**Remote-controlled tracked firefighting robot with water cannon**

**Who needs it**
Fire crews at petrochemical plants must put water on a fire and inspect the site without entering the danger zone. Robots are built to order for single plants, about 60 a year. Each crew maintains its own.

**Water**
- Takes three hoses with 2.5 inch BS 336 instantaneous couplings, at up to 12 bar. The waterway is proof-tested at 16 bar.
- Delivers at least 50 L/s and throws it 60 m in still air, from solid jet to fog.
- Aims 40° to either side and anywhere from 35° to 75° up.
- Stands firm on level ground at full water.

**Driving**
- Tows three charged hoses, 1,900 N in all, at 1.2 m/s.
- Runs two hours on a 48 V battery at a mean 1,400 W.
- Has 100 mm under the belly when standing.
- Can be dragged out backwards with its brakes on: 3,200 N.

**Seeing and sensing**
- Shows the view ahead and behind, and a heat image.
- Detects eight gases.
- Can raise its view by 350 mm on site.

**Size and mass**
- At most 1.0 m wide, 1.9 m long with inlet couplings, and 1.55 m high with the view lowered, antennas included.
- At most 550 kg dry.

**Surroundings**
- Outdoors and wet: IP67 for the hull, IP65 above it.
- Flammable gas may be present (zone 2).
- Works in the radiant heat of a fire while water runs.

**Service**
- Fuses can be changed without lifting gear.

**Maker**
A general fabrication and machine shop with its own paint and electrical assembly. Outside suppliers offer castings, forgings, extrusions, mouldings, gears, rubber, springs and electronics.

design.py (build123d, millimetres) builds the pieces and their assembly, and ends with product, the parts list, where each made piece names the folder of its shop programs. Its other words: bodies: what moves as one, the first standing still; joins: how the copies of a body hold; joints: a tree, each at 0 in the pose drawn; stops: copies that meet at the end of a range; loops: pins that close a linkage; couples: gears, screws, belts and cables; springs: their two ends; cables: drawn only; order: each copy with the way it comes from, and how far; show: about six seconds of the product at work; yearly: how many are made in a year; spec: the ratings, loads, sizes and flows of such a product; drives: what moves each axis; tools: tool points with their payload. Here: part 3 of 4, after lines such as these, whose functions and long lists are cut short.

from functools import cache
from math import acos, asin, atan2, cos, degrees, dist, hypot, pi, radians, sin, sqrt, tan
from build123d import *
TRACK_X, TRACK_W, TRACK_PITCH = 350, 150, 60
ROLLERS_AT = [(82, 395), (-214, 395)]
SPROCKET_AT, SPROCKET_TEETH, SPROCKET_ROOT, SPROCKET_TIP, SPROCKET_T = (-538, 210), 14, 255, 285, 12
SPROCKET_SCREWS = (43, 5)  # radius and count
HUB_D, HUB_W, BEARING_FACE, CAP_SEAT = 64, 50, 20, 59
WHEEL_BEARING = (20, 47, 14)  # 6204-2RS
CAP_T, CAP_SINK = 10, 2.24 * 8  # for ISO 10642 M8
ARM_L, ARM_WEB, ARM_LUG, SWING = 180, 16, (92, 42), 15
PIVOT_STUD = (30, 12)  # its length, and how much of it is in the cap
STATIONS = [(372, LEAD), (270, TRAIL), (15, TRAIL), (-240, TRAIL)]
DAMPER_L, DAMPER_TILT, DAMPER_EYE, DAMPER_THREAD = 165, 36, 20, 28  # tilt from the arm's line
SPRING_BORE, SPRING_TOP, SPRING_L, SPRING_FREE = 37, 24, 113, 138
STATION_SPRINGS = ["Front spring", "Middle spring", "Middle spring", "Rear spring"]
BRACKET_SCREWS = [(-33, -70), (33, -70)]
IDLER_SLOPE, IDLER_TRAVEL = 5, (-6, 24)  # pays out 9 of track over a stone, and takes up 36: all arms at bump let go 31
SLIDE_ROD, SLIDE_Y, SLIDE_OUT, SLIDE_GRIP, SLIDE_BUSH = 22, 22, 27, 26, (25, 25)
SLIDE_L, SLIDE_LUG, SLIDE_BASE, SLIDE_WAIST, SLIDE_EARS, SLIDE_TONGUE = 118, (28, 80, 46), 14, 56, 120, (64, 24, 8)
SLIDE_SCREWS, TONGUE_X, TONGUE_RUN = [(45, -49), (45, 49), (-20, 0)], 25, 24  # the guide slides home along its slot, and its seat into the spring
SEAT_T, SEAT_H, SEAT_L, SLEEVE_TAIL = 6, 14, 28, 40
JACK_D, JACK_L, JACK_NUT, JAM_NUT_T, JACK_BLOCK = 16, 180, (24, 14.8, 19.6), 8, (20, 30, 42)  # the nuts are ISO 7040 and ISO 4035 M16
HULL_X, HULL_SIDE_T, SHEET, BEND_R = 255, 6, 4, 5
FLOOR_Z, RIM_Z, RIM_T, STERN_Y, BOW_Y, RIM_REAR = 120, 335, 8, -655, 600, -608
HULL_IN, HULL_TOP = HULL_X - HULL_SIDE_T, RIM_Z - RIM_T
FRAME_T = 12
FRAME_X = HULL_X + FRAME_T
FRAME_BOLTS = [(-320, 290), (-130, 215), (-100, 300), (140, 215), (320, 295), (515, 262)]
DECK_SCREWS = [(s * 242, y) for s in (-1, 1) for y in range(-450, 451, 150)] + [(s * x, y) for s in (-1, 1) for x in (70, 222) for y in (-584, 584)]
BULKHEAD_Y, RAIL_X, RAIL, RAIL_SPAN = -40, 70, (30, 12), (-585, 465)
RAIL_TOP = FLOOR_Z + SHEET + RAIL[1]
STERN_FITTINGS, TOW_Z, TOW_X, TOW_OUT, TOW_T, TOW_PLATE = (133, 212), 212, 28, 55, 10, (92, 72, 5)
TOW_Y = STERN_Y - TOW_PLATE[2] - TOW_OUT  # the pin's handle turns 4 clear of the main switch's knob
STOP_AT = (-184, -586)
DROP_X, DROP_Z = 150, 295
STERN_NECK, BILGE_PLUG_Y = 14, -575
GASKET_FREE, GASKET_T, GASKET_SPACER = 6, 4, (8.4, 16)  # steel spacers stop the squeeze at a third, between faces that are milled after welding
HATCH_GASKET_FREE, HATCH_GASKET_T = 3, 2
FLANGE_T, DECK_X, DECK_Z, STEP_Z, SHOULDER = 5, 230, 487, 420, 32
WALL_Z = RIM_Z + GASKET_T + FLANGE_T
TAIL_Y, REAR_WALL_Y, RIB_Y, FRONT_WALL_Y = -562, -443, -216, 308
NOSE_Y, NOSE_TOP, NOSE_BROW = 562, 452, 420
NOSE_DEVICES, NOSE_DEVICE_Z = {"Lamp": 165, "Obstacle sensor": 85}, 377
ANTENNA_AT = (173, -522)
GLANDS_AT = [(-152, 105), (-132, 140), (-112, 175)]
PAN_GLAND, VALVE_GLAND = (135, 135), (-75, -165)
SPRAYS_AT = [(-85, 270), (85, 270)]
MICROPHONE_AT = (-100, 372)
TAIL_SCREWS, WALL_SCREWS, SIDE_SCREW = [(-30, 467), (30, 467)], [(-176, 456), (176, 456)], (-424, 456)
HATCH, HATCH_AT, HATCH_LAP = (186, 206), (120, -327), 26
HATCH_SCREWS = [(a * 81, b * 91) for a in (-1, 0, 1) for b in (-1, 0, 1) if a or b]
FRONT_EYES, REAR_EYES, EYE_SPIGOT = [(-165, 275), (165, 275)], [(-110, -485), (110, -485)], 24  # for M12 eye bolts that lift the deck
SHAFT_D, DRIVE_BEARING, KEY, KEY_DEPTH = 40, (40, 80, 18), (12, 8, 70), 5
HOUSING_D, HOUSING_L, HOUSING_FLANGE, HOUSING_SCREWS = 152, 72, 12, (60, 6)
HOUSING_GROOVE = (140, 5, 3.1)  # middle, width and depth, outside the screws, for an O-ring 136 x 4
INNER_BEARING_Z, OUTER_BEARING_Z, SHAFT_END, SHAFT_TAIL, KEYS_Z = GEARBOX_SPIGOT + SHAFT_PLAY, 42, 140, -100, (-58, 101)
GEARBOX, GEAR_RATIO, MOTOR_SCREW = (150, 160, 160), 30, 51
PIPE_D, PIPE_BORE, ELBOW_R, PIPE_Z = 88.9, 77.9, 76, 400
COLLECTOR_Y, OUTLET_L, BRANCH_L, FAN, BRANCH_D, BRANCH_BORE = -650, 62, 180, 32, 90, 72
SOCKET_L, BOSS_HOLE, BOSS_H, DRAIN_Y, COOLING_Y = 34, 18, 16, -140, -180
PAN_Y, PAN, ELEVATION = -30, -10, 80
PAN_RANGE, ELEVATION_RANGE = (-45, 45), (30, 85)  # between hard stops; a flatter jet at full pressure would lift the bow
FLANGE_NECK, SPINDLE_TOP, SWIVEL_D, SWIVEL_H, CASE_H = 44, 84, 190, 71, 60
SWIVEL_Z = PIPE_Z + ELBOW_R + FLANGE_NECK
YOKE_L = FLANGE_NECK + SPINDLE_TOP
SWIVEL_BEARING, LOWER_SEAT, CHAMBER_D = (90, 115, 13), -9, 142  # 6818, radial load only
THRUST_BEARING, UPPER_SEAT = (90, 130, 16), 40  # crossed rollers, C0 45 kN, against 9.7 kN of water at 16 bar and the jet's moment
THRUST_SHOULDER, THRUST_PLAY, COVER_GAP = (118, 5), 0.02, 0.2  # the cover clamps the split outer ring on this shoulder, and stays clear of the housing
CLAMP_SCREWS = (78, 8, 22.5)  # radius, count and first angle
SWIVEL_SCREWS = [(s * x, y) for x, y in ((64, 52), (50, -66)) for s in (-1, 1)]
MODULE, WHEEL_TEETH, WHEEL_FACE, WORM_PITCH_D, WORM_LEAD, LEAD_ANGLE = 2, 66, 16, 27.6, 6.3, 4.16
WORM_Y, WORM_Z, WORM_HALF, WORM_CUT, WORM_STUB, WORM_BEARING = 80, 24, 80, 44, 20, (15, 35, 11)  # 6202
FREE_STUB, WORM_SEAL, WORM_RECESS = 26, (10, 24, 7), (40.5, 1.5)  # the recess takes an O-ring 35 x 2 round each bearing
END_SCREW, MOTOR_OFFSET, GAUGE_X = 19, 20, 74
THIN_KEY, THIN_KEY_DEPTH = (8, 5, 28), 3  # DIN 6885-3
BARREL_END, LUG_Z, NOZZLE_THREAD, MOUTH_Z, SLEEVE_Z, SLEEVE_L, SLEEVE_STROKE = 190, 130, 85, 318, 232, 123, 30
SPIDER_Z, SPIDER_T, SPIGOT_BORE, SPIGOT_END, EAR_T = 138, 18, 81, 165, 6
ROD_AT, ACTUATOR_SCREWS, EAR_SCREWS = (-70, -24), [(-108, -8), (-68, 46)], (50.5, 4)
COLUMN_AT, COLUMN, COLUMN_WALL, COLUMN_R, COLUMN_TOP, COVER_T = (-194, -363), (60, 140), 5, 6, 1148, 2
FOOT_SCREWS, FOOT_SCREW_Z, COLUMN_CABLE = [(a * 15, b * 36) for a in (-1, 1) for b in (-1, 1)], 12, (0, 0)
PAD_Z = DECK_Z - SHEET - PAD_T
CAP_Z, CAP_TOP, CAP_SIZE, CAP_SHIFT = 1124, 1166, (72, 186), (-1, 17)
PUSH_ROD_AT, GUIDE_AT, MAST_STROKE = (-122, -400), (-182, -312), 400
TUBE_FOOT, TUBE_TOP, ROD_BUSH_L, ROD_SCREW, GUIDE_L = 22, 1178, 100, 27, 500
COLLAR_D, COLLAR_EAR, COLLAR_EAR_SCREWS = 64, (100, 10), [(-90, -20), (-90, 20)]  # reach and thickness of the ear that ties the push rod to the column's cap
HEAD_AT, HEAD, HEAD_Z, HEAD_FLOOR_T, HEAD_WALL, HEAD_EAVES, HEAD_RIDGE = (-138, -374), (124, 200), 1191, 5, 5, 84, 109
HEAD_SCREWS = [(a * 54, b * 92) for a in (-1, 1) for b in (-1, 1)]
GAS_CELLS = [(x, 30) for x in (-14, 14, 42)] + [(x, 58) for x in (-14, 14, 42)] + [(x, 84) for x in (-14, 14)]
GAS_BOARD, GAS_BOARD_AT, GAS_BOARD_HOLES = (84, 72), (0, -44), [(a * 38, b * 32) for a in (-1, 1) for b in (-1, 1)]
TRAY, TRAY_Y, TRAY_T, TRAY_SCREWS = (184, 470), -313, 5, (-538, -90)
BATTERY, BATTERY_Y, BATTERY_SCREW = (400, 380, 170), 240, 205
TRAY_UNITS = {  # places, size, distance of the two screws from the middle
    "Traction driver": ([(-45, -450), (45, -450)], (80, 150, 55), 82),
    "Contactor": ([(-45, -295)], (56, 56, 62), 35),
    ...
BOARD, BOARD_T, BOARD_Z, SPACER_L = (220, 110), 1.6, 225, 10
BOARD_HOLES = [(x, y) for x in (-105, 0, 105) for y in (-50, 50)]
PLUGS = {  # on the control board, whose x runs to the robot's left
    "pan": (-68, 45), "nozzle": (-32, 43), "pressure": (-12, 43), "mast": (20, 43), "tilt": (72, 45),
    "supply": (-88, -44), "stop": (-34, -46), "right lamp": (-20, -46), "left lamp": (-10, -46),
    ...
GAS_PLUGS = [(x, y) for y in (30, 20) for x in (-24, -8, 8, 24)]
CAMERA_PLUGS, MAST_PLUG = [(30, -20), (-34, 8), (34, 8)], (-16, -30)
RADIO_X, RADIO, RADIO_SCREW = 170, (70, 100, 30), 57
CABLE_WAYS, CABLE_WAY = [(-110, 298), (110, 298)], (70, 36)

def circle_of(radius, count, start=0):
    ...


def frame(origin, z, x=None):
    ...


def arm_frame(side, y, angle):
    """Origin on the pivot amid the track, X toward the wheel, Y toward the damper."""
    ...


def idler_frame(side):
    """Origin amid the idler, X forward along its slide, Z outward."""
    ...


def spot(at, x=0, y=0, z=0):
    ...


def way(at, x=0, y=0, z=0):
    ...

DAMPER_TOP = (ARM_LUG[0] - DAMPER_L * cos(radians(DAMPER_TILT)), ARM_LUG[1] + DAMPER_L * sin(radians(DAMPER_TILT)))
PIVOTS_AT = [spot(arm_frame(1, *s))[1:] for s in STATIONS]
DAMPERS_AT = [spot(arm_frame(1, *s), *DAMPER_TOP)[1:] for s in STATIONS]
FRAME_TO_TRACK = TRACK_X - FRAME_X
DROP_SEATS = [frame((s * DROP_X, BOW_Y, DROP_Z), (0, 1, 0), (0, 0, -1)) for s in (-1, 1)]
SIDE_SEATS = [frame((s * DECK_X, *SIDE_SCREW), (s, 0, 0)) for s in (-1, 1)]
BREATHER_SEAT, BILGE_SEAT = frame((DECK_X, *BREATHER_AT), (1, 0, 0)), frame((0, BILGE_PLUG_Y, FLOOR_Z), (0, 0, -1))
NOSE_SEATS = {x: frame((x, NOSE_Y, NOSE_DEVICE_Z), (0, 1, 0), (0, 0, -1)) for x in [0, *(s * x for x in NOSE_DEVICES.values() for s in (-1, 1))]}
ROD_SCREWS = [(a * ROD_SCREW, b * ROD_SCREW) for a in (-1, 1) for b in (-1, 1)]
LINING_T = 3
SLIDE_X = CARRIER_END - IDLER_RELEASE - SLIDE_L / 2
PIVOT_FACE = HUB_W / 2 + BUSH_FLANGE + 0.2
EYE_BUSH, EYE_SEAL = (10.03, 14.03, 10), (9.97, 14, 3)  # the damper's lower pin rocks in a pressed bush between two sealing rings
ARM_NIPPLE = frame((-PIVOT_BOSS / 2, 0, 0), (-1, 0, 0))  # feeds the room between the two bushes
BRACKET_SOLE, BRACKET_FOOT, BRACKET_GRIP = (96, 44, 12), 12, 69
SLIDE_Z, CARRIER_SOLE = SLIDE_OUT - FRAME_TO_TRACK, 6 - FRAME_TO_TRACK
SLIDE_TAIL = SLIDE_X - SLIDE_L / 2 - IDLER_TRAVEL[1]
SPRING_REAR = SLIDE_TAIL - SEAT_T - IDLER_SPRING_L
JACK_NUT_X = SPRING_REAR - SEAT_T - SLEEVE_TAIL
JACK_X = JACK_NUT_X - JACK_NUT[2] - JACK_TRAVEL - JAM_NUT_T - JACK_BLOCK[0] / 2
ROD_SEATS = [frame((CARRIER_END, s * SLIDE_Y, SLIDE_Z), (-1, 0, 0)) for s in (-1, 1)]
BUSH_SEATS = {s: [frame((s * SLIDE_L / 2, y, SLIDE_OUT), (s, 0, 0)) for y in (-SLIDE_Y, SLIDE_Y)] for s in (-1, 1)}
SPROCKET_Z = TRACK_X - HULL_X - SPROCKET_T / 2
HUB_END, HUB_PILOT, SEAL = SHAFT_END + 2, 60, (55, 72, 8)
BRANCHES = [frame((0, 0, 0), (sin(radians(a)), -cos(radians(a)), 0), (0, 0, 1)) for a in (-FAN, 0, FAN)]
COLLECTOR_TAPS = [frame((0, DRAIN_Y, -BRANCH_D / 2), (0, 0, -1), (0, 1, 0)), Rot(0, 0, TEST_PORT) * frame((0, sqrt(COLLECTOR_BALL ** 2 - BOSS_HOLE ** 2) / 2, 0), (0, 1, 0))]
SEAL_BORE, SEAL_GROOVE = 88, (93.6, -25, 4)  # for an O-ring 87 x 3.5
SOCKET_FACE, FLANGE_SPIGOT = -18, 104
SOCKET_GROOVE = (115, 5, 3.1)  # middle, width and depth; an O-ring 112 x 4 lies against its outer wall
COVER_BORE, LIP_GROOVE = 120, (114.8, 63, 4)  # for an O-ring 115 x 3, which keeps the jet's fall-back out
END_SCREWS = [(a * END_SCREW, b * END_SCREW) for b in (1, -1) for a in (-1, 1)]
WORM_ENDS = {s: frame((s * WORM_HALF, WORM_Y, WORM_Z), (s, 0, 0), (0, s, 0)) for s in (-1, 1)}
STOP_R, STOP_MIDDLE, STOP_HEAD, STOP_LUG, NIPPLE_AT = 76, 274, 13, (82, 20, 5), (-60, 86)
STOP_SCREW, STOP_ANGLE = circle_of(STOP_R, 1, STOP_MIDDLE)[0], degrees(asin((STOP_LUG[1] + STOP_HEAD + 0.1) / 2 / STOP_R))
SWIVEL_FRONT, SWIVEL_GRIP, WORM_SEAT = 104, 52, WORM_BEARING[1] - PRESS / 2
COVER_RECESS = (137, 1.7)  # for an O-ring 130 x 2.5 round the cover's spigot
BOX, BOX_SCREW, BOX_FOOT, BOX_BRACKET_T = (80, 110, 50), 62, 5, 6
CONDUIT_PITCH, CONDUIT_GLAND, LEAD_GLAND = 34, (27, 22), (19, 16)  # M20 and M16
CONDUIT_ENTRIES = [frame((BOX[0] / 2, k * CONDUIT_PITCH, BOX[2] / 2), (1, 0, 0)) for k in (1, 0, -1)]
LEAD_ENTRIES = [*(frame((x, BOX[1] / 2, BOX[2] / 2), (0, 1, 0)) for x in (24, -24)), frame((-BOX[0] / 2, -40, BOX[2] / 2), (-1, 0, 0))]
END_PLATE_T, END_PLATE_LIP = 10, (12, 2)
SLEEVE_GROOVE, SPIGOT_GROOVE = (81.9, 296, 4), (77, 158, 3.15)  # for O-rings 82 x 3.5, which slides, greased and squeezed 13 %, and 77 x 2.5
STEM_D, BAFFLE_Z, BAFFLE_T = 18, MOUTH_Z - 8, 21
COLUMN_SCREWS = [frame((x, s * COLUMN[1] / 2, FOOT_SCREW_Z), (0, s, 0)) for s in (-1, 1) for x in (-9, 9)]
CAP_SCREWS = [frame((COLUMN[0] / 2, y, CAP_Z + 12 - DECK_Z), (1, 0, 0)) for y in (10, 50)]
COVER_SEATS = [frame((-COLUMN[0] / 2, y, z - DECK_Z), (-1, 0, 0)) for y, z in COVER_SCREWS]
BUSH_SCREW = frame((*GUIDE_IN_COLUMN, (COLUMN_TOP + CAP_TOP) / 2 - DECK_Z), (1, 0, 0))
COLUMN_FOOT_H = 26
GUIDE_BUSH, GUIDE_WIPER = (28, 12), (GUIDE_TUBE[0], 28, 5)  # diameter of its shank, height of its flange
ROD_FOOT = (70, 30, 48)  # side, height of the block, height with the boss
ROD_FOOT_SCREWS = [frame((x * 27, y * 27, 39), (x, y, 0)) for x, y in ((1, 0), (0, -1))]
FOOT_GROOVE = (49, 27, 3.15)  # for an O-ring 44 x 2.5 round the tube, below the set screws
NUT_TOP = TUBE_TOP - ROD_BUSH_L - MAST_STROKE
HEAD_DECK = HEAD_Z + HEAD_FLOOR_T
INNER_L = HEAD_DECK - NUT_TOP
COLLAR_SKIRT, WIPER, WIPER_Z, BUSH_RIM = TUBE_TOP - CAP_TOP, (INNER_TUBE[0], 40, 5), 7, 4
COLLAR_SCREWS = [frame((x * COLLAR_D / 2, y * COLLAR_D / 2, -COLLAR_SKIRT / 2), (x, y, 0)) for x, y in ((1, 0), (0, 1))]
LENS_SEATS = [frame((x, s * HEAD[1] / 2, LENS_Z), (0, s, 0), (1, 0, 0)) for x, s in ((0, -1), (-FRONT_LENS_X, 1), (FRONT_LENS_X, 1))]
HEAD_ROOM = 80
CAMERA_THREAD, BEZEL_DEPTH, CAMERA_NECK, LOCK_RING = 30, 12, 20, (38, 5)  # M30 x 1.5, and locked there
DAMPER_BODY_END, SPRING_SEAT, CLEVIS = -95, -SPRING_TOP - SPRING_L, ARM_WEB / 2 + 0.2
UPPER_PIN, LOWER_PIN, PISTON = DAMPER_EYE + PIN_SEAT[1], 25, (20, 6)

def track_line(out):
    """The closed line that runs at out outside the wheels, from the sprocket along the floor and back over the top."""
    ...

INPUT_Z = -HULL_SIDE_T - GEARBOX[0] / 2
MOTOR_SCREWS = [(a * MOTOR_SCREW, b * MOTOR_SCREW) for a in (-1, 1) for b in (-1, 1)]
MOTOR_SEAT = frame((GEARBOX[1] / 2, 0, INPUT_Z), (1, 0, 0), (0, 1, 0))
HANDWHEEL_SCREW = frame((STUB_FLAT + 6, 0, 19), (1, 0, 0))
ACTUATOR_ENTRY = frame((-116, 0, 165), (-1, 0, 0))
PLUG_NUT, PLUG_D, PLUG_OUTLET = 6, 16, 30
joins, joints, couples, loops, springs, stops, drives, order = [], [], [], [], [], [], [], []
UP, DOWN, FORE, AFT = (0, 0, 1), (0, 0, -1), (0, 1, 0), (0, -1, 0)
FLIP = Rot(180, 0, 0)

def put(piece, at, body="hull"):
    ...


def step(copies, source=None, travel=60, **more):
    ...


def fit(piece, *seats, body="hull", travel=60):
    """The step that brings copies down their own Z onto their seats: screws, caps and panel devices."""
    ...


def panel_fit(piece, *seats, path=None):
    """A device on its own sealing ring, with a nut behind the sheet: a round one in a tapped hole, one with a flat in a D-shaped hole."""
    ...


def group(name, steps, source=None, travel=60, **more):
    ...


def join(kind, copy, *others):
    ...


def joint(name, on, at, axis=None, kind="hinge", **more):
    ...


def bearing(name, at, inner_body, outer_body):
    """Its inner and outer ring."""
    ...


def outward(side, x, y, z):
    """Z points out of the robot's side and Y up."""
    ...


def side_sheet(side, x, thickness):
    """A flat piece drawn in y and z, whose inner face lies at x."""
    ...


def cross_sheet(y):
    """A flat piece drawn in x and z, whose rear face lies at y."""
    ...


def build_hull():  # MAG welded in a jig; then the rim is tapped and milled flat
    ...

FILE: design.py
def wheel_set(name, housing, at, carrier, wheel_piece, cap_piece):
    """Twin wheels on a live axle, in the hub of an arm or bracket."""
    joint(name, carrier, at, (1, 0, 0))
    first, second = (bearing("Wheel bearing", at * Pos(0, 0, z), name, carrier) for z in (-BEARING_FACE, BEARING_FACE - WHEEL_BEARING[2]))
    join("press", housing, first[1], second[1])
    clip = join("snap", put("Wheel circlip", at * Pos(0, 0, BEARING_FACE), carrier), housing)
    mouth = way(at, z=1)
    steps = [step(first, mouth), step(put("Axle", at, name), mouth, 100), step(second, mouth), step(clip, mouth)]
    for end in (at, at * FLIP):
        steps += [fit(wheel_piece, end, body=name), fit(cap_piece, end * Pos(0, 0, CAP_SEAT), body=name),
                  fit("Cap screw, thread lock", end * Pos(0, 0, CAP_SEAT + CAP_T), body=name)]
    return steps, steps[4]["put"][0]


def suspension(name, side, y, angle, spring_piece):
    """One arm with its wheels and its coil-over damper."""
    at, out = arm_frame(side, y, angle), (side, 0, 0)
    arm, damper, rod = f"{name} arm", f"{name} damper", f"{name} damper rod"
    piece = put("Suspension arm", at, joint(arm, "hull", at, range=[-SWING, SWING]))
    bushes = [fit("Pivot bush", end * Pos(0, 0, HUB_W / 2), body=arm) for end in (at, at * FLIP)]
    eye = at * Pos(*ARM_LUG)
    bushes += [fit("Eye bush", eye * Pos(0, 0, -EYE_BUSH[2] / 2), body=arm, travel=30),
               *(fit("Eye seal", end * Pos(0, 0, EYE_BUSH[2] / 2), body=arm, travel=30) for end in (eye, eye * FLIP))]
    join("press", piece, *(b["put"][0] for b in bushes))
    wheels, tyre = wheel_set(f"{name} road wheel", piece, at * Pos(ARM_L, 0, 0), arm, "Road wheel", "Wheel cap")
    cap_at = outward(side, TRACK_X + PIVOT_FACE, *spot(at)[1:])
    steps = [step(piece), *bushes, fit("Grease nipple", at * ARM_NIPPLE, body=arm), *wheels]
    order.extend([*group(arm, steps, out, 170), fit("Pivot screw, thread lock", cap_at * Pos(0, 0, PIVOT_STUD[1])), fit("Pivot cap", cap_at)])

    top, lug = Vector(spot(at, *DAMPER_TOP)), Vector(spot(at, *ARM_LUG))
    strut = frame(top, top - lug, (top - lug).cross(Vector(out)))
    joint(damper, "hull", strut, (1, 0, 0))
    joint(rod, damper, strut, kind="slide")
    loops.append({"between": [rod, arm], "at": tuple(lug), "axis": (1, 0, 0)})
    halves = [put("Damper body", strut, damper), put("Damper rod", strut, rod)]
    spring = put(spring_piece, strut * Pos(0, 0, SPRING_SEAT))
    springs.append({"copy": spring, "from": [damper, spot(strut, z=-SPRING_TOP)], "to": [rod, spot(strut, z=SPRING_SEAT)]})
    stops.extend({"joint": arm, "at": end, "between": halves} for end in (-SWING, SWING))
    steps = [step(halves), step(spring, way(strut, z=1), 160), fit("Spring nut", strut * Pos(0, 0, -SPRING_TOP), body=damper)]
    order.extend([*group(damper, steps, path=[way(at, 18, 24), (side * 120, 0, 0)]),
                  fit("Upper damper pin, thread lock", outward(side, TRACK_X + DAMPER_EYE / 2, top.Y, top.Z)),
                  fit("Lower damper pin, thread lock", outward(side, TRACK_X + LOWER_PIN - CLEVIS, lug.Y, lug.Z), body=rod)])
    return f"{name} road wheel", tyre


def tensioner(name, side):
    """The idler on its sprung slide. The lock nut on the jack screw sets the spring; run back to the jam nut, it leaves spring and idler free."""
    at, slide = idler_frame(side), f"{name} idler carrier"
    ahead, behind, base = way(at, x=1), way(at, x=-1), at * Pos(SLIDE_X, 0, -FRAME_TO_TRACK)
    line = lambda x, to: frame(spot(at, x, side * SLIDE_Y, SLIDE_Z), to)
    guide = put("Idler guide", base)
    bushes = [fit("Slide bush", *[base * seat for seat in seats], travel=30) for seats in BUSH_SEATS.values()]
    join("press", guide, *(copy for s in bushes for copy in s["put"]))
    carrier = put("Idler carrier", at, joint(slide, "hull", line(SLIDE_X, ahead), kind="slide", range=list(IDLER_TRAVEL), holds_by="load"))  # the track's tension holds it against its spring
    rods = fit("Idler rod", *[at * seat for seat in ROD_SEATS], body=slide)
    join("press", carrier, *rods["put"])
    wheels, tyre = wheel_set(f"{name} idler", carrier, at, slide, "Idler wheel", "Wheel cap")
    seat = fit("Spring seat", line(SLIDE_TAIL, behind), body=slide)
    steps = [step(guide), *bushes, *group(slide, [step(carrier), rods, *wheels], ahead, 190), seat, fit("Screw M12x30, thread lock", line(SLIDE_TAIL - SEAT_H, behind), body=slide)]

    spring, sleeve, nut = (put(piece, line(x, to)) for piece, x, to in (("Idler spring", SPRING_REAR, ahead), ("Spring sleeve", JACK_NUT_X, ahead), ("Lock nut", JACK_NUT_X, behind)))
    springs.append({"copy": spring, "from": ["hull", spot(line(SPRING_REAR, ahead))], "to": [slide, spot(line(SLIDE_TAIL - SEAT_T, ahead))]})
    stops.extend({"joint": slide, "at": end, "between": [*seat["put"], copy]} for end, copy in zip(IDLER_TRAVEL, (sleeve, guide)))
    order.extend([step(put("Jack screw, thread lock", line(JACK_X - JACK_BLOCK[0] / 2, behind)), ahead),
                  step(put("Jam nut", line(JACK_X + JACK_BLOCK[0] / 2, ahead)), ahead, 180), *(step(copy, ahead, 100) for copy in (nut, sleeve, spring)),
                  *group(f"{name} tensioner", steps, path=[way(at, x=TONGUE_RUN), way(at, z=170)]),
                  fit("Screw M10x25, thread lock", *[base * Pos(*p, SLIDE_BASE) for p in SLIDE_SCREWS], travel=100)])
    return f"{name} idler", tyre


def track_frame(name, side):
    """The side plate, TIG welded with its posts, and all that rolls on it."""
    out, plate = (side, 0, 0), put("Side plate", side_sheet(side, HULL_X, FRAME_T))
    posts = [fit("Jack block", idler_frame(side) * Pos(JACK_X, side * SLIDE_Y, -FRAME_TO_TRACK)),
             fit("Pivot post", *[outward(side, FRAME_X, *p) for p in PIVOTS_AT]), fit("Damper post", *[outward(side, FRAME_X, *p) for p in DAMPERS_AT])]
    join("weld", plate, *(copy for s in posts for copy in s["put"]))
    order.extend([*group(f"{name} side frame", [step(plate), *posts], out), fit("Frame screw, thread lock", *[outward(-side, -HULL_IN, *p) for p in FRAME_BOLTS])])

    rolling = [tensioner(name, side)]
    rolling += [suspension(f"{name} {k}", side, *station, spring) for k, (station, spring) in enumerate(zip(STATIONS, STATION_SPRINGS), 1)]
    for k, centre in enumerate(ROLLERS_AT, 1):
        at = outward(side, TRACK_X, *centre)
        bracket = put("Roller bracket", at)
        steps, roller = wheel_set(f"{name} roller {k}", bracket, at, "hull", "Roller", "Roller cap")
        order.extend([*group(f"{name} roller {k}", [step(bracket), *steps], out, 170), fit("Screw M10x80, thread lock", *[at * Pos(*p, BRACKET_GRIP - FRAME_TO_TRACK) for p in BRACKET_SCREWS], travel=110)])
        rolling.append((f"{name} roller {k}", roller))
    return rolling


def track_drive(name, side, rolling):
    """Motor, gearbox, output bearings, sprocket and track."""
    out, shaft, rotor = (side, 0, 0), f"{name} sprocket", f"{name} motor rotor"
    at = frame((side * HULL_X, *SPROCKET_AT), out, FORE)
    tooth = track_line(0)[0] @ 0.5 - Vector(*SPROCKET_AT)
    wheel_at = frame(spot(at), out, (0, tooth.X, tooth.Y))
    motor_at = frame(spot(at * MOTOR_SEAT), FORE, (-1, 0, 0))
    joint(shaft, "hull", at, (1, 0, 0))
    joint(rotor, "hull", motor_at)
    gearbox = [put("Gearbox", at), put("Gearbox output", wheel_at, shaft), put("Gearbox input", motor_at, rotor)]
    motor = [put("Drive motor", motor_at), put("Drive rotor", motor_at, rotor)]
    couples.append({"follows": rotor, "drive": shaft, "ratio": side * GEAR_RATIO, "between": [gearbox[2], gearbox[1]], "unit": True})
    drives.append({"joint": shaft, "by": motor, "rated": 175, "peak": 400, "speed": 600, "brake": True})
    steps = [step(gearbox), step(motor, FORE), fit("Screw M8x30, thread lock", *[motor_at * Pos(*p, 14) for p in MOTOR_SCREWS])]
    order.extend(group(f"{name} drive", steps, path=[(-side * 12, 0, 0), (0, 0, 10), (-side * 28, 70, 0), (0, 0, 260)]))

    housing, inward = put("Drive housing", at), (-side, 0, 0)
    inner, outer = (bearing("Drive bearing", at * Pos(0, 0, z), shaft, "hull") for z in (INNER_BEARING_Z, OUTER_BEARING_Z))
    axle = join("press", put("Drive shaft", wheel_at, shaft), inner[0], outer[0])
    seal = put("Shaft seal", at * Pos(0, 0, HOUSING_L - SEAL[2] - 1))
    join("press", housing, seal, inner[1], outer[1])
    keys = [put("Shaft key", wheel_at * frame((SHAFT_D / 2 - KEY_DEPTH, 0, z), (1, 0, 0), UP), shaft) for z in KEYS_Z]
    hub = fit("Sprocket hub", wheel_at, body=shaft, travel=100)  # pressed on at the bench, with the shaft's tail on the anvil
    join("press", axle, *hub["put"])
    steps = [step(housing), step(outer, inward, 80), step(axle, inward, 160), step(inner, inward, 130), step(keys[0], way(wheel_at, x=1), 20),
             step(keys[1], path=[way(wheel_at, x=6), way(wheel_at, z=60)]), step(seal, out), hub,
             step(put("Housing O-ring", at * Pos(0, 0, HOUSING_GROOVE[2] / 2)), inward, 100)]
    order.extend([*group(f"{name} output", steps, out, 120), fit("Housing screw, thread lock", *[at * Pos(*p, HOUSING_FLANGE) for p in circle_of(*HOUSING_SCREWS)], travel=80)])

    sprocket = fit("Sprocket", wheel_at * Pos(0, 0, SPROCKET_Z), body=shaft)
    order.extend([sprocket, fit("Screw M8x20, thread lock", *[wheel_at * Pos(*p, SPROCKET_Z + SPROCKET_T) for p in circle_of(*SPROCKET_SCREWS, 36)], body=shaft),
                  fit("End washer", at * Pos(0, 0, HUB_END), body=shaft), fit("End bolt, thread lock", at * Pos(0, 0, HUB_END + 8), body=shaft)])
    track = put("Track", Plane.YZ.offset(side * TRACK_X).location)
    # The endless track is hooked over the sprocket first, and goes over the released idler last: its lugs need 23 of the 43 that the idler gives
    order.append(step(track, in_place="wound"))
    couples.extend({"follows": wheel_name, "drive": shaft, "between": [tyre, sprocket["put"][0]], "belt": track} for wheel_name, tyre in rolling)

def build_electrics():
    wall = frame((0, BULKHEAD_Y + SHEET, BOARD_Z), FORE, (-1, 0, 0))
    order.extend([fit("Spacer", *[wall * Pos(*p) for p in BOARD_HOLES], travel=20), fit("Control board", wall * Pos(0, 0, SPACER_L), travel=20),
                  fit("Screw M3x6", *[wall * Pos(*p, SPACER_L + BOARD_T) for p in BOARD_HOLES], travel=20)])
    for name, x in (("Data radio", -RADIO_X), ("Video link", RADIO_X)):
        order.extend([fit(name, wall * Pos(x, 0)), fit("Screw M4x8, thread lock", *[wall * Pos(x, s * RADIO_SCREW, 4) for s in (-1, 1)])])
    liners = [join("snap", put("Edge grommet", cross_sheet(BULKHEAD_Y) * Pos(*p)), "Bulkhead-1") for p in CABLE_WAYS]
    order.append(step(liners, AFT, 20))
    top, steps = RAIL_TOP + TRAY_T, [step(put("Power tray", Pos(0, 0, RAIL_TOP)))]
    for name, (spots, _, reach) in TRAY_UNITS.items():
        steps += [fit(name, *[Pos(*p, top) for p in spots]), fit("Screw M5x10, thread lock", *[Pos(x, y + s * reach, top + 4) for x, y in spots for s in (-1, 1)], travel=80)]
    order.extend([*group("power tray", steps, UP, 260), fit("Screw M8x16, thread lock", *[Pos(s * RAIL_X, y, top) for s in (-1, 1) for y in TRAY_SCREWS], travel=260),
                  fit("Battery", Pos(0, BATTERY_Y, RAIL_TOP), travel=260),
                  fit("Screw M8x16, thread lock", *[Pos(a * RAIL_X, BATTERY_Y + b * BATTERY_SCREW, RAIL_TOP + 6) for a in (-1, 1) for b in (-1, 1)], travel=260)])
    order.append(step(put("Tow pin", frame((TOW_X + TOW_T / 2 + 2, TOW_Y, TOW_Z), (-1, 0, 0), DOWN)), (-1, 0, 0), 80))


PAN_SWIVEL = Pos(0, PAN_Y, SWIVEL_Z)
YOKE = PAN_SWIVEL * Rot(0, 0, PAN) * Pos(0, 0, SPINDLE_TOP + ELBOW_R)  # where the pan axis meets the yoke's first leg
TILT_SWIVEL = YOKE * frame((ELBOW_R + SPINDLE_TOP, 2 * ELBOW_R, 0), (-1, 0, 0), DOWN)
JET = YOKE * frame((0, 2 * ELBOW_R, 0), (0, cos(radians(ELEVATION)), sin(radians(ELEVATION))), (1, 0, 0))
JUNCTION = YOKE * frame((-5, PIPE_D / 2 + BOX_BRACKET_T, 0), FORE, (-1, 0, 0))
COLLECTOR = Pos(0, COLLECTOR_Y, PIPE_Z)
INLETS = [COLLECTOR * branch * Pos(0, 0, BRANCH_L + SOCKET_L) for branch in BRANCHES]
TAPS = [COLLECTOR * at for at in COLLECTOR_TAPS]


def weld_waterway():
    """Welded on the bench, where each seam is open all round, and tested at 16 bar before a sheet covers it. The tail plate is slid forward for the collector's seam."""
    socket = put("Swivel socket", PAN_SWIVEL)
    elbow = join("weld", put("Elbow", frame((0, PAN_Y, PIPE_Z + ELBOW_R), DOWN, AFT)), socket)
    main = join("weld", put("Main pipe", frame((0, COLLECTOR_Y + OUTLET_L, PIPE_Z), FORE, UP)), elbow)
    riser = join("weld", put("Cooling riser", Pos(0, COOLING_Y, PIPE_Z + PIPE_D / 2)), main)
    tail = join("weld", put("Tail plate", cross_sheet(TAIL_Y)), main)
    collector = join("weld", put("Collector", COLLECTOR), main)
    inlets = [fit("Inlet socket", INLETS[k] * Pos(0, 0, -SOCKET_L)) for k in (1, 0, 2)]
    join("weld", collector, *(s["put"][0] for s in inlets))
    bosses = [step(join("weld", put("Pipe boss", at), collector), way(at, z=1), 30) for at in TAPS]
    return [step(socket), step(elbow, DOWN), step(main, AFT), step(riser, UP), step(tail, AFT), step(collector, AFT), *inlets, *bosses], socket, main, riser, tail


def weld_deck():
    """The sheets come down over the tested waterway, with 309L filler where stainless meets mild steel; then the flange is milled flat."""
    waterway, socket, main, riser, tail = weld_waterway()
    flange = join("weld", put("Deck flange", Pos(0, 0, RIM_Z + GASKET_T)), tail)
    rib = join("weld", put("Deck rib", cross_sheet(RIB_Y)), flange, main)
    rear, front = (join("weld", put(name, Pos()), flange, rib) for name in ("Rear shell", "Front shell"))
    join("weld", front, socket, riser)
    rear_wall = join("weld", put("Rear wall", cross_sheet(REAR_WALL_Y)), flange, rear)
    pad = join("weld", put("Mast pad", Pos(0, 0, PAD_Z)), rear, rear_wall, rib)
    hood = join("weld", put("Rear hood", Pos()), flange, rear_wall, tail)
    front_wall = join("weld", put("Front wall", cross_sheet(FRONT_WALL_Y)), flange, front)
    cheeks = [join("weld", put("Nose cheek", side_sheet(s, DECK_X - SHEET, SHEET)), flange, front_wall) for s in (-1, 1)]
    nose = join("weld", put("Nose", Pos()), flange, front_wall, *cheeks)
    eyes = [join("weld", put("Lifting boss", Pos(*p, z)), sheet) for points, z, sheet in ((FRONT_EYES, DECK_Z, front), (REAR_EYES, STEP_Z, hood)) for p in points]
    return [step(flange), *group("waterway", waterway, UP), *(step(c, UP, 160) for c in (rib, rear_wall, rear, front, hood, front_wall, cheeks, nose)), step(pad, DOWN, 160), step(eyes, DOWN, 160),
            fit("Cooling valve", Pos(0, COOLING_Y, DECK_Z + BOSS_H)), fit("Drain valve", TAPS[0] * Pos(0, 0, BOSS_H)), fit("Port plug", TAPS[1] * Pos(0, 0, BOSS_H), travel=30)]


def dress_deck():
    lining = join("glue", put("Heat lining", Pos(0, 0, DECK_Z - SHEET - LINING_T)), "Front shell-1")
    microphone = join("glue", put("Microphone", frame((MICROPHONE_AT[0], TAIL_Y + SHEET, MICROPHONE_AT[1]), FORE, (1, 0, 0))), "Tail plate-1")
    rear_screws = [frame((x, y, z), AFT) for points, y in ((TAIL_SCREWS, TAIL_Y), (WALL_SCREWS, REAR_WALL_Y)) for x, z in points]  # the leads are tied to these inside
    return [step(lining, DOWN, 160), step(microphone, path=[(0, 20, 0), (0, 0, -80)]),
            *(fit("Button screw M5x10, thread lock", *seats, travel=20) for seats in (rear_screws, SIDE_SEATS[:1], SIDE_SEATS[1:])),
            step([put(name, Pos(*STOP_AT, WALL_Z)) for name in ("Stop button", "Stop mushroom")], UP),
            *panel_fit("Cable gland", *[Pos(*p, DECK_Z) for p in (PAN_GLAND, VALVE_GLAND)]), *panel_fit("Breather", BREATHER_SEAT),
            *(s for name, x in NOSE_DEVICES.items() for s in panel_fit(name, NOSE_SEATS[-x], NOSE_SEATS[x])), *panel_fit("Driving camera", NOSE_SEATS[0]),
            *panel_fit("Gland", *[Pos(*p, DECK_Z) for p in GLANDS_AT]), *panel_fit("Cooling spray", *[Pos(*p, DECK_Z) for p in SPRAYS_AT]),
            *(s for name, side in (("Video antenna", -1), ("Data antenna", 1)) for s in panel_fit(name, Pos(side * ANTENNA_AT[0], ANTENNA_AT[1], STEP_Z))),
            *(fit("Inlet coupling", at) for at in INLETS)]


def build_head(floor_at):
    """The sensor head on its two tubes."""
    floor = put("Head floor", floor_at, "mast lift")
    tubes = [join("weld", put(name, Pos(*at, HEAD_DECK - length), "mast lift"), floor) for name, at, length in (("Inner tube", PUSH_ROD_AT, INNER_L), ("Guide tube", GUIDE_AT, GUIDE_L))]
    inside = floor_at * Pos(0, 0, HEAD_FLOOR_T)
    board = inside * Pos(*GAS_BOARD_AT)
    on = lambda piece, *seats, travel=30: fit(piece, *seats, body="mast lift", travel=travel)
    steps = [step(floor), step(tubes, DOWN), on("Guide gland", Pos(*GUIDE_AT, HEAD_DECK)),
             on("Gas sensor", *[floor_at * Pos(*p) * FLIP for p in GAS_CELLS]), on("Spacer", *[board * Pos(*p) for p in GAS_BOARD_HOLES]),
             on("Gas board", board * Pos(0, 0, SPACER_L)), on("Screw M3x6", *[board * Pos(*p, SPACER_L + BOARD_T) for p in GAS_BOARD_HOLES])]
    shell = [step(put("Camera head", inside, "mast lift"))]  # the cameras are screwed in from inside, and plugged in before it comes down on its floor
    eyes = [("Rear bezel", "Rear window", "Head camera"), ("Front bezel", "Front window", "Head camera"), ("Front bezel", "Thermal window", "Thermal camera")]
    for seat, (ring, pane, camera) in zip(LENS_SEATS, eyes):
        at = inside * seat
        ring = join("glue", put(ring, at, "mast lift"), "Camera head-1")
        glass = on(pane, at * Pos(0, 0, 4))
        join("glue", ring, *glass["put"])
        locked = [step(put(camera, at, "mast lift")), on("Lock ring", at * Pos(0, 0, -BEZEL_DEPTH - LOCK_RING[1]))]
        shell += [step(ring, way(at, z=1), 30), glass, *group(pane.replace("window", "eye").lower(), locked, path=[way(at, z=-16), (0, 0, -HEAD_ROOM)])]
    return [*steps, *group("camera head", shell, UP, 40), on("Screw M4x12, thread lock", *[floor_at * Pos(*p) * FLIP for p in HEAD_SCREWS])]


def build_mast():
    column, rod = Pos(*COLUMN_AT, DECK_Z), Pos(*PUSH_ROD_AT, DECK_Z)
    under = Pos(*PUSH_ROD_AT, PAD_Z) * FLIP
    joint("mast lift", "hull", Pos(*PUSH_ROD_AT, NUT_TOP), kind="slide", range=[0, MAST_STROKE])
    joint("mast screw", "hull", rod)
    motor = [put("Mast gearmotor", under), put("Mast motor shaft", under, "mast screw")]
    thrust = bearing("Mast bearing", rod, "mast screw", "hull")
    foot = join("press", put("Push rod foot", rod), thrust[1])
    screw_set = [join("press", put("Lead screw", under, "mast screw"), thrust[0]), put("Lead nut", Pos(*PUSH_ROD_AT, NUT_TOP), "mast lift")]
    couples.append({"follows": "mast screw", "drive": "mast lift", "ratio": -360 / 4, "between": screw_set, "unit": True})
    drives.append({"joint": "mast lift", "by": motor, "rated": 400, "peak": 800, "speed": 15})
    top = Pos(*PUSH_ROD_AT, TUBE_TOP)
    bush, collar = put("Rod bush", top), put("Rod collar", top)
    wiper = join("press", put("Rod wiper", top * Pos(0, 0, WIPER_Z)), collar)
    clip = join("snap", put("Screw circlip", rod * FLIP, "mast screw"), screw_set[0])
    head = [*build_head(Pos(*HEAD_AT, HEAD_Z)), *group("collar", [step(collar), step(wiper, UP)], DOWN, 560), step(bush, DOWN, 560), step(screw_set, DOWN, 460),
            step(put("Outer tube", rod * Pos(0, 0, TUBE_FOOT)), DOWN, 740), *(fit("Set screw M6x10, thread lock", top * at * Pos(0, 0, 0.5), travel=15) for at in COLLAR_SCREWS),
            *group("rod foot", [step(foot), fit("Foot O-ring", rod * Pos(0, 0, FOOT_GROOVE[1] + FOOT_GROOVE[2] / 2))], DOWN, 100),
            *(fit("Set screw M6x6, thread lock", rod * at * Pos(0, 0, 1.5), travel=12) for at in ROD_FOOT_SCREWS), step(thrust, DOWN), step(clip, DOWN)]
    join("glue", screw_set[1], "Inner tube-1")
    stops.extend([{"joint": "mast lift", "at": 0, "between": ["Head floor-1", collar]}, {"joint": "mast lift", "at": MAST_STROKE, "between": [screw_set[1], bush]}])
    below = column * Pos(0, 0, PAD_Z - DECK_Z)
    steps = [fit("Column foot", column), fit("Screw M6x20, thread lock", *[below * Pos(*p) * FLIP for p in FOOT_SCREWS]), fit("Mast gland", column * Pos(*COLUMN_CABLE, COLUMN_FOOT_H)),
             fit("Mast column", column),
             *(fit("Button screw M5x12, thread lock", column * a, column * b, travel=20) for a, b in (COLUMN_SCREWS[:2], COLUMN_SCREWS[2:])),
             step(put("Mast cover", Plane.YZ.offset(COLUMN_AT[0] - COLUMN[0] / 2 - COVER_T).location * Pos(COLUMN_AT[1], 0)), (-1, 0, 0)),
             fit("Button screw M5x8, thread lock", *[column * at * Pos(0, 0, COVER_T) for at in COVER_SEATS]), fit("Mast cap", column),
             fit("Button screw M5x10, thread lock", *[column * at * Pos(0, 0, CAP_SIZE[0] / 2 + CAP_SHIFT[0] - COLUMN[0] / 2) for at in CAP_SCREWS], travel=20),
             fit("Guide bush", Pos(*GUIDE_AT, CAP_TOP)), fit("Set screw M6x10, thread lock", column * BUSH_SCREW * Pos(0, 0, GUIDE_BUSH[0] / 2 + 10), travel=12),
             fit("Guide wiper", Pos(*GUIDE_AT, CAP_TOP + GUIDE_BUSH[1] - GUIDE_WIPER[2])), *group("head and push rod", head, UP, 760), step(motor, DOWN, 160),
             fit("Screw M6x20, thread lock", *[top * Pos(*p, COLLAR_EAR[1] - COLLAR_SKIRT) for p in COLLAR_EAR_SCREWS]),
             *(step([put("Foot screw, thread lock", rod * Pos(*p, ROD_FOOT[1])) for p in ROD_SCREWS if p[1] * s > 0], path=[(0, 0, 70), (0, s * 170, 0)]) for s in (-1, 1))]
    join("press", "Guide bush-1", "Mast cap-1", "Guide wiper-1")
    return steps


def swivel(name, on, at, spindle, motor_piece, motor_end, axis_sign, span):
    """The steps that dress a welded spindle with housing, bearings and worm wheel, those that seat its flange, and those that follow once it stands in it."""
    worm, nose = f"{name} worm", way(at, z=-1)
    joint(name, on, at, way(at, z=axis_sign), range=span)
    worm_at = at * frame((0, WORM_Y, WORM_Z), (1, 0, 0), AFT)
    joint(worm, on, worm_at)
    housing, flange = put("Swivel housing", at, on), put("Swivel flange", at, on)
    upper, lower = (bearing(piece, at * Pos(0, 0, z), name, on) for piece, z in (("Thrust bearing", UPPER_SEAT), ("Swivel bearing", LOWER_SEAT)))
    join("press", flange, lower[1])
    keyed = at * Rot(0, 0, 90)
    key = put("Spindle key", keyed * frame((SWIVEL_BEARING[0] / 2 - THIN_KEY_DEPTH, 0, WORM_Z), (1, 0, 0), UP), name)
    gear = put("Worm wheel", keyed, name)
    nut = put("Spindle nut", at * Pos(0, 0, LOWER_SEAT), name)
    top = at * Pos(0, 0, SWIVEL_H)
    stop = fit("Screw M8x10, thread lock", top * Pos(*STOP_SCREW), body=on)
    lugs = [join("weld", put("Stop lug", top * Pos(0, 0, 1) * Rot(0, 0, STOP_MIDDLE - axis_sign * (end + s * STOP_ANGLE)), name), spindle) for end, s in zip(span, (-1, 1))]
    stops.extend({"joint": name, "at": end, "between": [lug, *stop["put"]]} for end, lug in zip(span, lugs))
    case = [step(housing), step(upper, way(at, z=1)), fit("Cover O-ring", at * Pos(0, 0, CASE_H + (COVER_GAP - COVER_RECESS[1]) / 2), body=on), fit("Bearing cover", at, body=on),
            fit("Clamp screw, thread lock", *[top * Pos(*p) for p in circle_of(*CLAMP_SCREWS)], body=on), stop, fit("Grease nipple", at * Pos(*NIPPLE_AT, CASE_H), body=on)]
    weather = step(put("Lip O-ring", at * Pos(0, 0, LIP_GROOVE[1] + LIP_GROOVE[2] / 2), name), nose, 100)
    dress = [step(lugs, nose, 110), weather, *group(f"{name} housing", case, nose, 110), step(key, path=[way(keyed, x=8), way(at, z=-80)]), step(gear, nose, 90), step(lower, nose), step(nut, nose)]
    seal = [fit("Socket O-ring", at * Pos(0, 0, SOCKET_FACE - SOCKET_GROOVE[2] / 2), body=on), step(flange, way(at, z=1), 30),
            fit("Swivel O-ring", at * Pos(0, 0, SEAL_GROOVE[1] + SEAL_GROOVE[2] / 2), body=on)]

    shaft = put("Worm", frame(spot(worm_at), way(worm_at, z=motor_end), way(worm_at, x=1)), worm)
    couples.append({"follows": worm, "drive": name, "ratio": axis_sign * WHEEL_TEETH, "between": [shaft, gear]})
    close = [fit("Screw M10x80, thread lock", *[at * Pos(*p, SWIVEL_GRIP) for p in SWIVEL_SCREWS], body=on, travel=260), step(shaft, way(worm_at, z=motor_end), 200, lead=WORM_LEAD, at=spot(worm_at))]
    for end in WORM_ENDS.values():
        rings = bearing("Worm bearing", at * end * Pos(0, 0, -WORM_BEARING[2]), worm, on)
        join("press", rings[0], shaft)
        join("press", rings[1], housing)
        close += [step(rings, way(at * end, z=1), 40), fit("Worm O-ring", at * end * Pos(0, 0, -WORM_RECESS[1] / 2), body=on, travel=30)]
    driven, free = at * WORM_ENDS[motor_end], at * WORM_ENDS[-motor_end]
    stub = lambda end: frame(spot(end), way(end, z=1), way(worm_at, x=1))
    motor = [put(motor_piece, driven, on), put(motor_piece.replace("gearmotor", "motor shaft"), stub(driven), worm)]
    drives.append({"joint": name, "by": motor, "rated": 100, "peak": 150, "speed": 9})
    plate = put("End plate", free, on)
    shaft_seal = join("press", put("Worm seal", free * Pos(0, 0, END_PLATE_T - END_PLATE_LIP[1] - WORM_SEAL[2]), on), plate)
    close += [*group(f"{name} end plate", [step(plate), step(shaft_seal, way(free, z=-1), 20)], way(free, z=1), FREE_STUB + 1),
              fit("Screw M5x20, thread lock", *[free * Pos(*p, END_PLATE_T) for p in END_SCREWS], body=on, travel=22),
              step(motor, way(driven, z=1)),
              *(step([put("Motor bolt, thread lock", driven * Pos(*p, 8), on) for p in END_SCREWS if p[0] * s > 0], path=[way(driven, z=17), way(driven, x=s * 16)]) for s in (-1, 1))]
    return dress, seal, close, stub(free)


def build_monitor():
    keyed = Rot(0, 0, 90)
    spindle = put("Swivel spindle", PAN_SWIVEL * keyed, "pan")
    elbow = join("weld", put("Elbow", YOKE * Pos(0, 0, -ELBOW_R), "pan"), spindle)
    leg = join("weld", put("Yoke pipe", YOKE * frame((ELBOW_R, 0, 0), (1, 0, 0), UP), "pan"), elbow)
    turn = join("weld", put("Return bend", YOKE * frame((ELBOW_R + YOKE_L, 0, 0), (1, 0, 0), FORE), "pan"), leg)
    socket = join("weld", put("Swivel socket", TILT_SWIVEL, "pan"), turn)
    tap = YOKE * Pos(ELBOW_R + GAUGE_X, 0, PIPE_D / 2)
    boss = join("weld", put("Pipe boss", tap, "pan"), leg)
    right, left = way(YOKE, x=1), way(YOKE, x=-1)
    dress, seal, close, free = swivel("pan", "hull", PAN_SWIVEL, spindle, "Pan gearmotor", 1, 1, [end - PAN for end in PAN_RANGE])
    bracket = step(join("weld", put("Box bracket", JUNCTION * Pos(0, 0, -BOX_BRACKET_T), "pan"), elbow), way(JUNCTION, z=1))
    steps = [step(spindle), step(elbow, UP), step(leg, right), step(boss, UP), bracket, step(turn, right), step(socket, left), *dress]
    order.extend([*seal, *group("yoke", steps, UP), *close, fit("Handwheel", free, body="pan worm"), fit("Set screw M6x6, thread lock", free * HANDWHEEL_SCREW, body="pan worm", travel=30),
                  fit("Pressure gauge", tap * Pos(0, 0, BOSS_H), body="pan"), fit("Junction box", JUNCTION, body="pan"),
                  fit("Screw M5x10, thread lock", *[JUNCTION * Pos(0, s * BOX_SCREW, BOX_FOOT) for s in (-1, 1)], body="pan", travel=100)])

    spindle = put("Swivel spindle", TILT_SWIVEL * keyed, "tilt")
    elbow = join("weld", put("Elbow", JET * frame((0, 0, ELBOW_R), DOWN, (1, 0, 0)), "tilt"), spindle)
    barrel = join("weld", put("Barrel", JET, "tilt"), elbow)
    lug = join("weld", put("Actuator lug", JET * Pos(0, 0, LUG_Z), "tilt"), barrel)
    dress, seal, close, _ = swivel("tilt", "pan", TILT_SWIVEL, spindle, "Tilt gearmotor", -1, -1, [end - ELEVATION for end in ELEVATION_RANGE])
    ahead, behind = way(JET, z=1), way(JET, z=-1)
    order.extend([*seal, *group("barrel", [step(spindle), step(elbow, left), step(barrel, ahead), step(lug, left), *dress], path=[way(YOKE, x=-36), way(YOKE, y=220)]), *close])

    body = put("Nozzle body", JET, "tilt")
    steps = [step(body), step(put("Spider", JET * Pos(0, 0, SPIDER_Z), "tilt"), behind), fit("Baffle stem", JET, body="tilt", travel=170),
             fit("Screw M8x30, thread lock", JET * Pos(0, 0, SPIDER_Z) * FLIP, body="tilt"), fit("Baffle", JET * Pos(0, 0, BAFFLE_Z), body="tilt"),
             fit("Baffle screw, thread lock", JET * Pos(0, 0, BAFFLE_Z + BAFFLE_T), body="tilt"), fit("Sleeve O-ring", JET * Pos(0, 0, SLEEVE_GROOVE[1] + SLEEVE_GROOVE[2] / 2), body="tilt"),
             step(put("Spigot O-ring", JET * Pos(0, 0, SPIGOT_GROOVE[1] + SPIGOT_GROOVE[2] / 2), "tilt"), behind)]
    sleeve = joint("nozzle sleeve", "tilt", JET * Pos(0, 0, SLEEVE_Z), kind="slide", range=[-SLEEVE_STROKE, 0])
    ear_at = JET * Pos(0, 0, SLEEVE_Z - EAR_T)
    actuator = [put("Nozzle actuator", JET, "tilt"), put("Actuator rod", ear_at * Pos(*ROD_AT), sleeve)]
    drives.append({"joint": sleeve, "by": actuator, "rated": 500, "peak": 700, "speed": 5})
    outer = [step(put("Nozzle sleeve", JET, sleeve)), step(put("Sleeve ear", ear_at, sleeve), behind), fit("Screw M4x12, thread lock", *[ear_at * Pos(*p) * FLIP for p in circle_of(*EAR_SCREWS)], body=sleeve)]
    outer.append(step(join("glue", put("Nozzle bumper", JET * Pos(0, 0, SLEEVE_Z + SLEEVE_L), sleeve), "Nozzle sleeve-1"), ahead))
    stops.append({"joint": sleeve, "at": -SLEEVE_STROKE, "between": ["Sleeve ear-1", body]})
    order.extend([*group("nozzle", steps, ahead), step(actuator, left), fit("Screw M6x16, thread lock", *[JET * Pos(*p, LUG_Z) * FLIP for p in ACTUATOR_SCREWS], body="tilt", travel=25),
                  *group("sleeve", outer, ahead, 130), fit("Screw M6x16, thread lock", ear_at * Pos(*ROD_AT, EAR_T), body=sleeve)])


def close_up():
    """The deck lifts off by its screws and four eye bolts with waterway, mast and monitor on it, and no water joint is opened."""
    gasket, spacers = fit("Deck gasket", Pos(0, 0, RIM_Z)), fit("Deck spacer", *[Pos(*p, RIM_Z) for p in DECK_SCREWS])
    join("glue", "Hull rim-1", *gasket["put"], *spacers["put"])
    order.extend([gasket, spacers, *group("deck", weld_deck() + dress_deck() + build_mast(), UP, 200), fit("Screw M8x20, thread lock", *[Pos(*p, WALL_Z) for p in DECK_SCREWS], travel=180)])
    hatch = Pos(*HATCH_AT, DECK_Z)
    gasket, spacers = fit("Hatch gasket", hatch), fit("Gasket spacer", *[hatch * Pos(*p) for p in HATCH_SCREWS])
    join("glue", "Rear shell-1", *gasket["put"], *spacers["put"])
    order.extend([gasket, spacers, fit("Hatch", hatch * Pos(0, 0, HATCH_GASKET_T)),
                  fit("Button screw M5x12, thread lock", *[hatch * Pos(*p, HATCH_GASKET_T + SHEET) for p in HATCH_SCREWS], travel=20)])


def couple_hoses():
    for k, (at, turn) in enumerate(zip(INLETS, (70, 0, 0)), 1):
        ends = [put(name, at * Rot(0, 0, turn)) for name in ("Hose coupling", "Hose tail")]
        join("snap", ends[0], f"Inlet coupling-{k}")
        order.append(step(ends, way(at, z=1), 70))


build_hull()
for name, side in (("left", -1), ("right", 1)):
    track_drive(name, side, track_frame(name, side))
build_electrics()
close_up()
build_monitor()
couple_hoses()


# Cables and hoses
# The leads are tied down every 150, and those to the deck have plugs and a service loop for lifting it: only their runs are drawn

def cable(d, finish, *corners, radius=None):
    """A run from corner to corner with round bends. A name among the corners is the body that carries those after it."""
    body, points = "hull", []
    for corner in corners:
        if isinstance(corner, str):
            body = corner
        else:
            points.append((body, Vector(corner)))
    legs = [b - a for (_, a), (_, b) in zip(points, points[1:])]
    through = [(*points[0], legs[0])]
    for k, ((body, corner), before, after) in enumerate(zip(points[1:], legs, legs[1:])):
        room = min(before.length / (2 if k else 1), after.length / (2 if k < len(legs) - 2 else 1))
        reach = min((radius or 3.5 * d) * tan(radians(before.get_angle(after)) / 2), room)
        through += [(body, corner - before.normalized() * reach, before), (body, corner + after.normalized() * reach, after)]
    through.append((*points[-1], legs[-1]))
    kept = [t for t, following in zip(through, through[1:]) if (following[1] - t[1]).length > 0.5] + through[-1:]
    return {"d": d, "finish": finish, "through": [[body, spot(Pos(at)), way(Pos(), *along.normalized())] for body, at, along in kept]}


RED, DARK, PALE = "#b02820 rubber", "black rubber", "#8a8d90 rubber"
BOARD_FACE, WAY_Z = BULKHEAD_Y + SHEET + SPACER_L + BOARD_T, CABLE_WAYS[0][1]
BATTERY_REAR, RADIO_TOP, RADIO_FACE = BATTERY_Y - BATTERY[1] / 2, BOARD_Z + RADIO[1] / 2, BULKHEAD_Y + SHEET + RADIO[2]
DRIVER, CONTACTOR, FUSE, BRANCH_FUSE, CONVERTER = (RAIL_TOP + TRAY_T + size[2] for _, size, _ in TRAY_UNITS.values())  # the heights of their terminals
MOTOR_BOX_X = HULL_X + INPUT_Z - 30


def plug(name, lane):
    """The start of a lead on the control board, and its first bend, lane further forward."""
    x, y = PLUGS[name]
    return (-x, BOARD_FACE, BOARD_Z + y), (-x, BOARD_FACE + lane, BOARD_Z + y)


def aft(name, lane, x, z):
    """From the control board through a slot of the bulkhead."""
    return *plug(name, lane), (x, BOARD_FACE + lane, z), (x, -100, z)


def over_battery(name, lane):
    return *plug(name, lane), (-PLUGS[name][0], BOARD_FACE + lane, 322)


def down(x, y, z, onto):
    return (x, y, z), (x, y, onto)


def up(x, y, z, off):
    return (x, y, off), (x, y, z)


def power_cables():
    stern, outlet = STERN_Y + STERN_NECK + PLUG_D / 2, STERN_FITTINGS[0] - PLUG_OUTLET
    return [cable(10, RED, (130, BATTERY_REAR, WAY_Z), (130, -110, WAY_Z), *down(45, -275, 290, FUSE)),
            cable(10, RED, *up(45, -305, 256, FUSE), *down(-30, -305, 256, CONTACTOR)),
            *(cable(8, RED, *up(x, -315, 240, CONTACTOR), *down(to, -390, 240, DRIVER)) for x, to in ((-60, -60), (-45, 30))),
            *(cable(8, DARK, (x, BATTERY_REAR, WAY_Z), (x, -110, WAY_Z), *down(to, -405, 272, DRIVER)) for x, to in ((-134, -75), (-124, 60))),
            cable(5, RED, *up(53, -322, 222, FUSE), *down(8, -280, 222, BRANCH_FUSE)),
            cable(5, RED, *up(8, -312, 222, BRANCH_FUSE), (0, -360, 222), (0, stern + 3, 212), (-outlet, stern + 3, 212)),
            cable(5, RED, (-outlet, stern - 2, 209), (-8, stern - 2, 209), *down(-8, -215, 214, CONVERTER)),
            cable(5, PALE, (-outlet, stern - 2, 215), (-70, stern - 2, 215), (-80, -500, 296), (-112, -150, 311), (-112, BATTERY_REAR, 302)),
            cable(5, DARK, (-114, BATTERY_REAR, 304), (-114, -90, 304), *down(-35, -150, 270, CONVERTER)),
            cable(8, DARK, (outlet, stern, 212), (66, stern, 212), (85, -500, 304), (118, -150, 304), (118, BATTERY_REAR, 304)),
            cable(9, DARK, *aft("supply", 38, 106, 290), *down(35, -150, 250, CONVERTER))]


def drive_cables():
    runs = [cable(5, PALE, *aft("drivers", 46, -86, WAY_Z), *down(-25, -430, 262, DRIVER)),
            cable(5, PALE, *up(-25, -505, 235, DRIVER), *down(25, -505, 235, DRIVER)),
            cable(5, PALE, *aft("contactor", 32, -98, 289), *down(-55, -278, 250, CONTACTOR)),
            cable(5, PALE, *aft("stop", 40, -106, 292), (-108, -500, 312), (-120, STOP_AT[1], 321), (STOP_AT[0] + 10, STOP_AT[1], 321))]
    for name, s in (("left", -1), ("right", 1)):
        runs += [cable(12, "#d9731a rubber", *up(s * 45, -480, 284, DRIVER), (s * 85, -318, 284), (s * MOTOR_BOX_X, -318, 284)),
                 cable(6, PALE, *up(s * 72, -440, 266, DRIVER), (s * 100, -295, 276), (s * MOTOR_BOX_X, -295, 276)),
                 cable(5, PALE, *aft(f"{name} brake", 24, s * 96, 305), (s * 96, -275, 288), (s * MOTOR_BOX_X, -275, 288))]
    return runs


def sensor_cables():
    nose, wall = NOSE_DEVICE_Z, FRONT_WALL_Y - 28
    lamp, sensor = NOSE_DEVICES.values()
    runs = [cable(5, PALE, *plug(name, 55), (s * 160, BOARD_FACE + 55, 250), (s * 160, RADIO_FACE, 250)) for name, s in (("video", -1), ("radio", 1))]
    runs += [cable(4, DARK, (MICROPHONE_AT[0], TAIL_Y + SHEET + 16, MICROPHONE_AT[1]), (MICROPHONE_AT[0], -400, MICROPHONE_AT[1]), *down(-155, -18, MICROPHONE_AT[1], RADIO_TOP)),
             cable(5, DARK, (0, NOSE_Y - 12, nose), (0, wall, nose), *down(-192, -18, 345, RADIO_TOP)),
             cable(7, DARK, *plug("valve", 48), (VALVE_GLAND[0], BOARD_FACE + 48, 250), (-105, BOARD_FACE + 48, 400), *down(*VALVE_GLAND, 400, DECK_Z + 73), (-15, COOLING_Y, DECK_Z + 73))]
    for name, s, lane, drop in zip(("left", "right"), (-1, 1), (62, 54), DROP_SEATS):
        x, y = s * ANTENNA_AT[0], ANTENNA_AT[1]
        runs += [cable(5, DARK, *up(x, y, 380, STEP_Z - 12), *down(x, -18, 380, RADIO_TOP)),
                 cable(5, PALE, *over_battery(f"{name} lamp", lane), (s * lamp, wall, nose), (s * lamp, NOSE_Y - 12, nose)),
                 cable(4, PALE, *over_battery(f"{name} obstacle", lane), (s * sensor, wall, nose), (s * sensor, NOSE_Y - 30, nose)),
                 cable(4, PALE, *over_battery(f"{name} drop", lane), (s * DROP_X, 460, 318), spot(drop, z=-90), spot(drop, z=-30))]
    return runs


def mast_cables():
    """A coiled lead in the column feeds the head through the guide tube."""
    x, y = COLUMN_AT
    coil = [(x + dx, y + dy, 575 + 12 * turn + 3 * k) for turn in range(8) for k, (dx, dy) in enumerate(((-20, -20), (20, -20), (20, 20), (-20, 20)))]
    floor = Pos(*HEAD_AT, HEAD_DECK)
    board = floor * Pos(*GAS_BOARD_AT, SPACER_L + BOARD_T)
    onto = lambda at, height: (spot(board, *at, height), spot(board, *at))
    runs = [cable(7, DARK, *plug("mast", 28), (PUSH_ROD_AT[0], BOARD_FACE + 28, 400), (PUSH_ROD_AT[0], PUSH_ROD_AT[1] + 22, 400)),
            cable(6, DARK, *plug("head", 34), (-140, BOARD_FACE + 34, 420), (-140, -260, 420), (x, y, 420), (x, y, 548), (x - 20, y + 20, 570), *coil[:16], "mast lift", *coil[16:],
                  (x - 20, y - 20, 671), (x + 20, y - 20, 674), (*GUIDE_AT, 676), (*GUIDE_AT, HEAD_DECK + 39), spot(floor, -46, 0, 39), *onto(MAST_PLUG, 24))]
    runs += [cable(2, PALE, "mast lift", spot(floor, *cell, 17), spot(floor, *cell, 28), *onto(at, 18)) for cell, at in zip(GAS_CELLS, GAS_PLUGS)]
    runs += [cable(3, DARK, "mast lift", spot(floor * seat, z=-BEZEL_DEPTH - 50), spot(floor * seat, z=-BEZEL_DEPTH - 65), *onto(at, 26)) for seat, at in zip(LENS_SEATS, CAMERA_PLUGS)]
    return runs

def monitor_cables():
    """Three leads run to glands in the deck, on in corrugated conduits to the box on the yoke, and from there to nozzle, tilt motor and gauge."""
    yoke = lambda *corners: [spot(YOKE, *c) for c in corners]
    into = lambda entry, length, straight: [spot(JUNCTION * entry, z=length + straight), spot(JUNCTION * entry, z=length)]
    arches = [yoke((-250, 98, 55), (-140, 98, 72)), yoke((-210, 128, 0)), yoke((-172, 160, 15))]
    runs = []
    for name, (x, y), arch, entry in zip(("nozzle", "tilt", "pressure"), GLANDS_AT, arches, CONDUIT_ENTRIES):
        runs += [cable(7, DARK, *plug(name, 44), (-PLUGS[name][0] - 20, 24, 335), *down(x, y, 390, DECK_Z)),
                 cable(16, DARK, *up(x, y, 525, DECK_Z), (x - 36, y, 595), "pan", *arch, *into(entry, CONDUIT_GLAND[1], 36), radius=70)]
    (x0, y0), _, (x1, y1) = GLANDS_AT
    band = [(x0 - 49, y0 - 2), (x0 - 24, y0 - 16), (x1 - 14, y1 + 2), (x1 - 39, y1 + 16)]
    nozzle, tilt, gauge = (into(entry, LEAD_GLAND[1], straight)[::-1] for entry, straight in zip(LEAD_ENTRIES, (24, 100, 20)))
    stem = ELBOW_R + GAUGE_X
    return runs + [
        cable(5, "white plastic", *[(*p, 584) for p in band + band[:1]], radius=12),  # a tie round the conduits
        # The nozzle's lead makes a loop round to the tilt axis and passes to the barrel along it: tilting only twists it
        cable(6, DARK, "pan", *nozzle, *yoke((-118, 118, 76), (-118, 2 * ELBOW_R, 0)), "tilt", spot(JET, -66), spot(JET, -66, 0, 108), spot(JET, -172, -20, 112),
              spot(JET * ACTUATOR_ENTRY, z=LEAD_GLAND[1] + 30), spot(JET * ACTUATOR_ENTRY, z=LEAD_GLAND[1])),
        cable(7, DARK, "pan", *tilt, *yoke((127, 72, 170))),
        cable(5, "#6b4a2c rubber", "pan", *gauge, *yoke((82, 45, -58), (stem, 0, -58), (stem, -52, -50), (stem, -52, 66), (stem, -8, 66))),
        cable(7, DARK, *plug("pan", 44), (88, 24, 335), *down(*PAN_GLAND, 390, 566), (140, PAN_Y + WORM_Y, 566), (262, PAN_Y + WORM_Y, 572), (270, PAN_Y + WORM_Y, 558))]
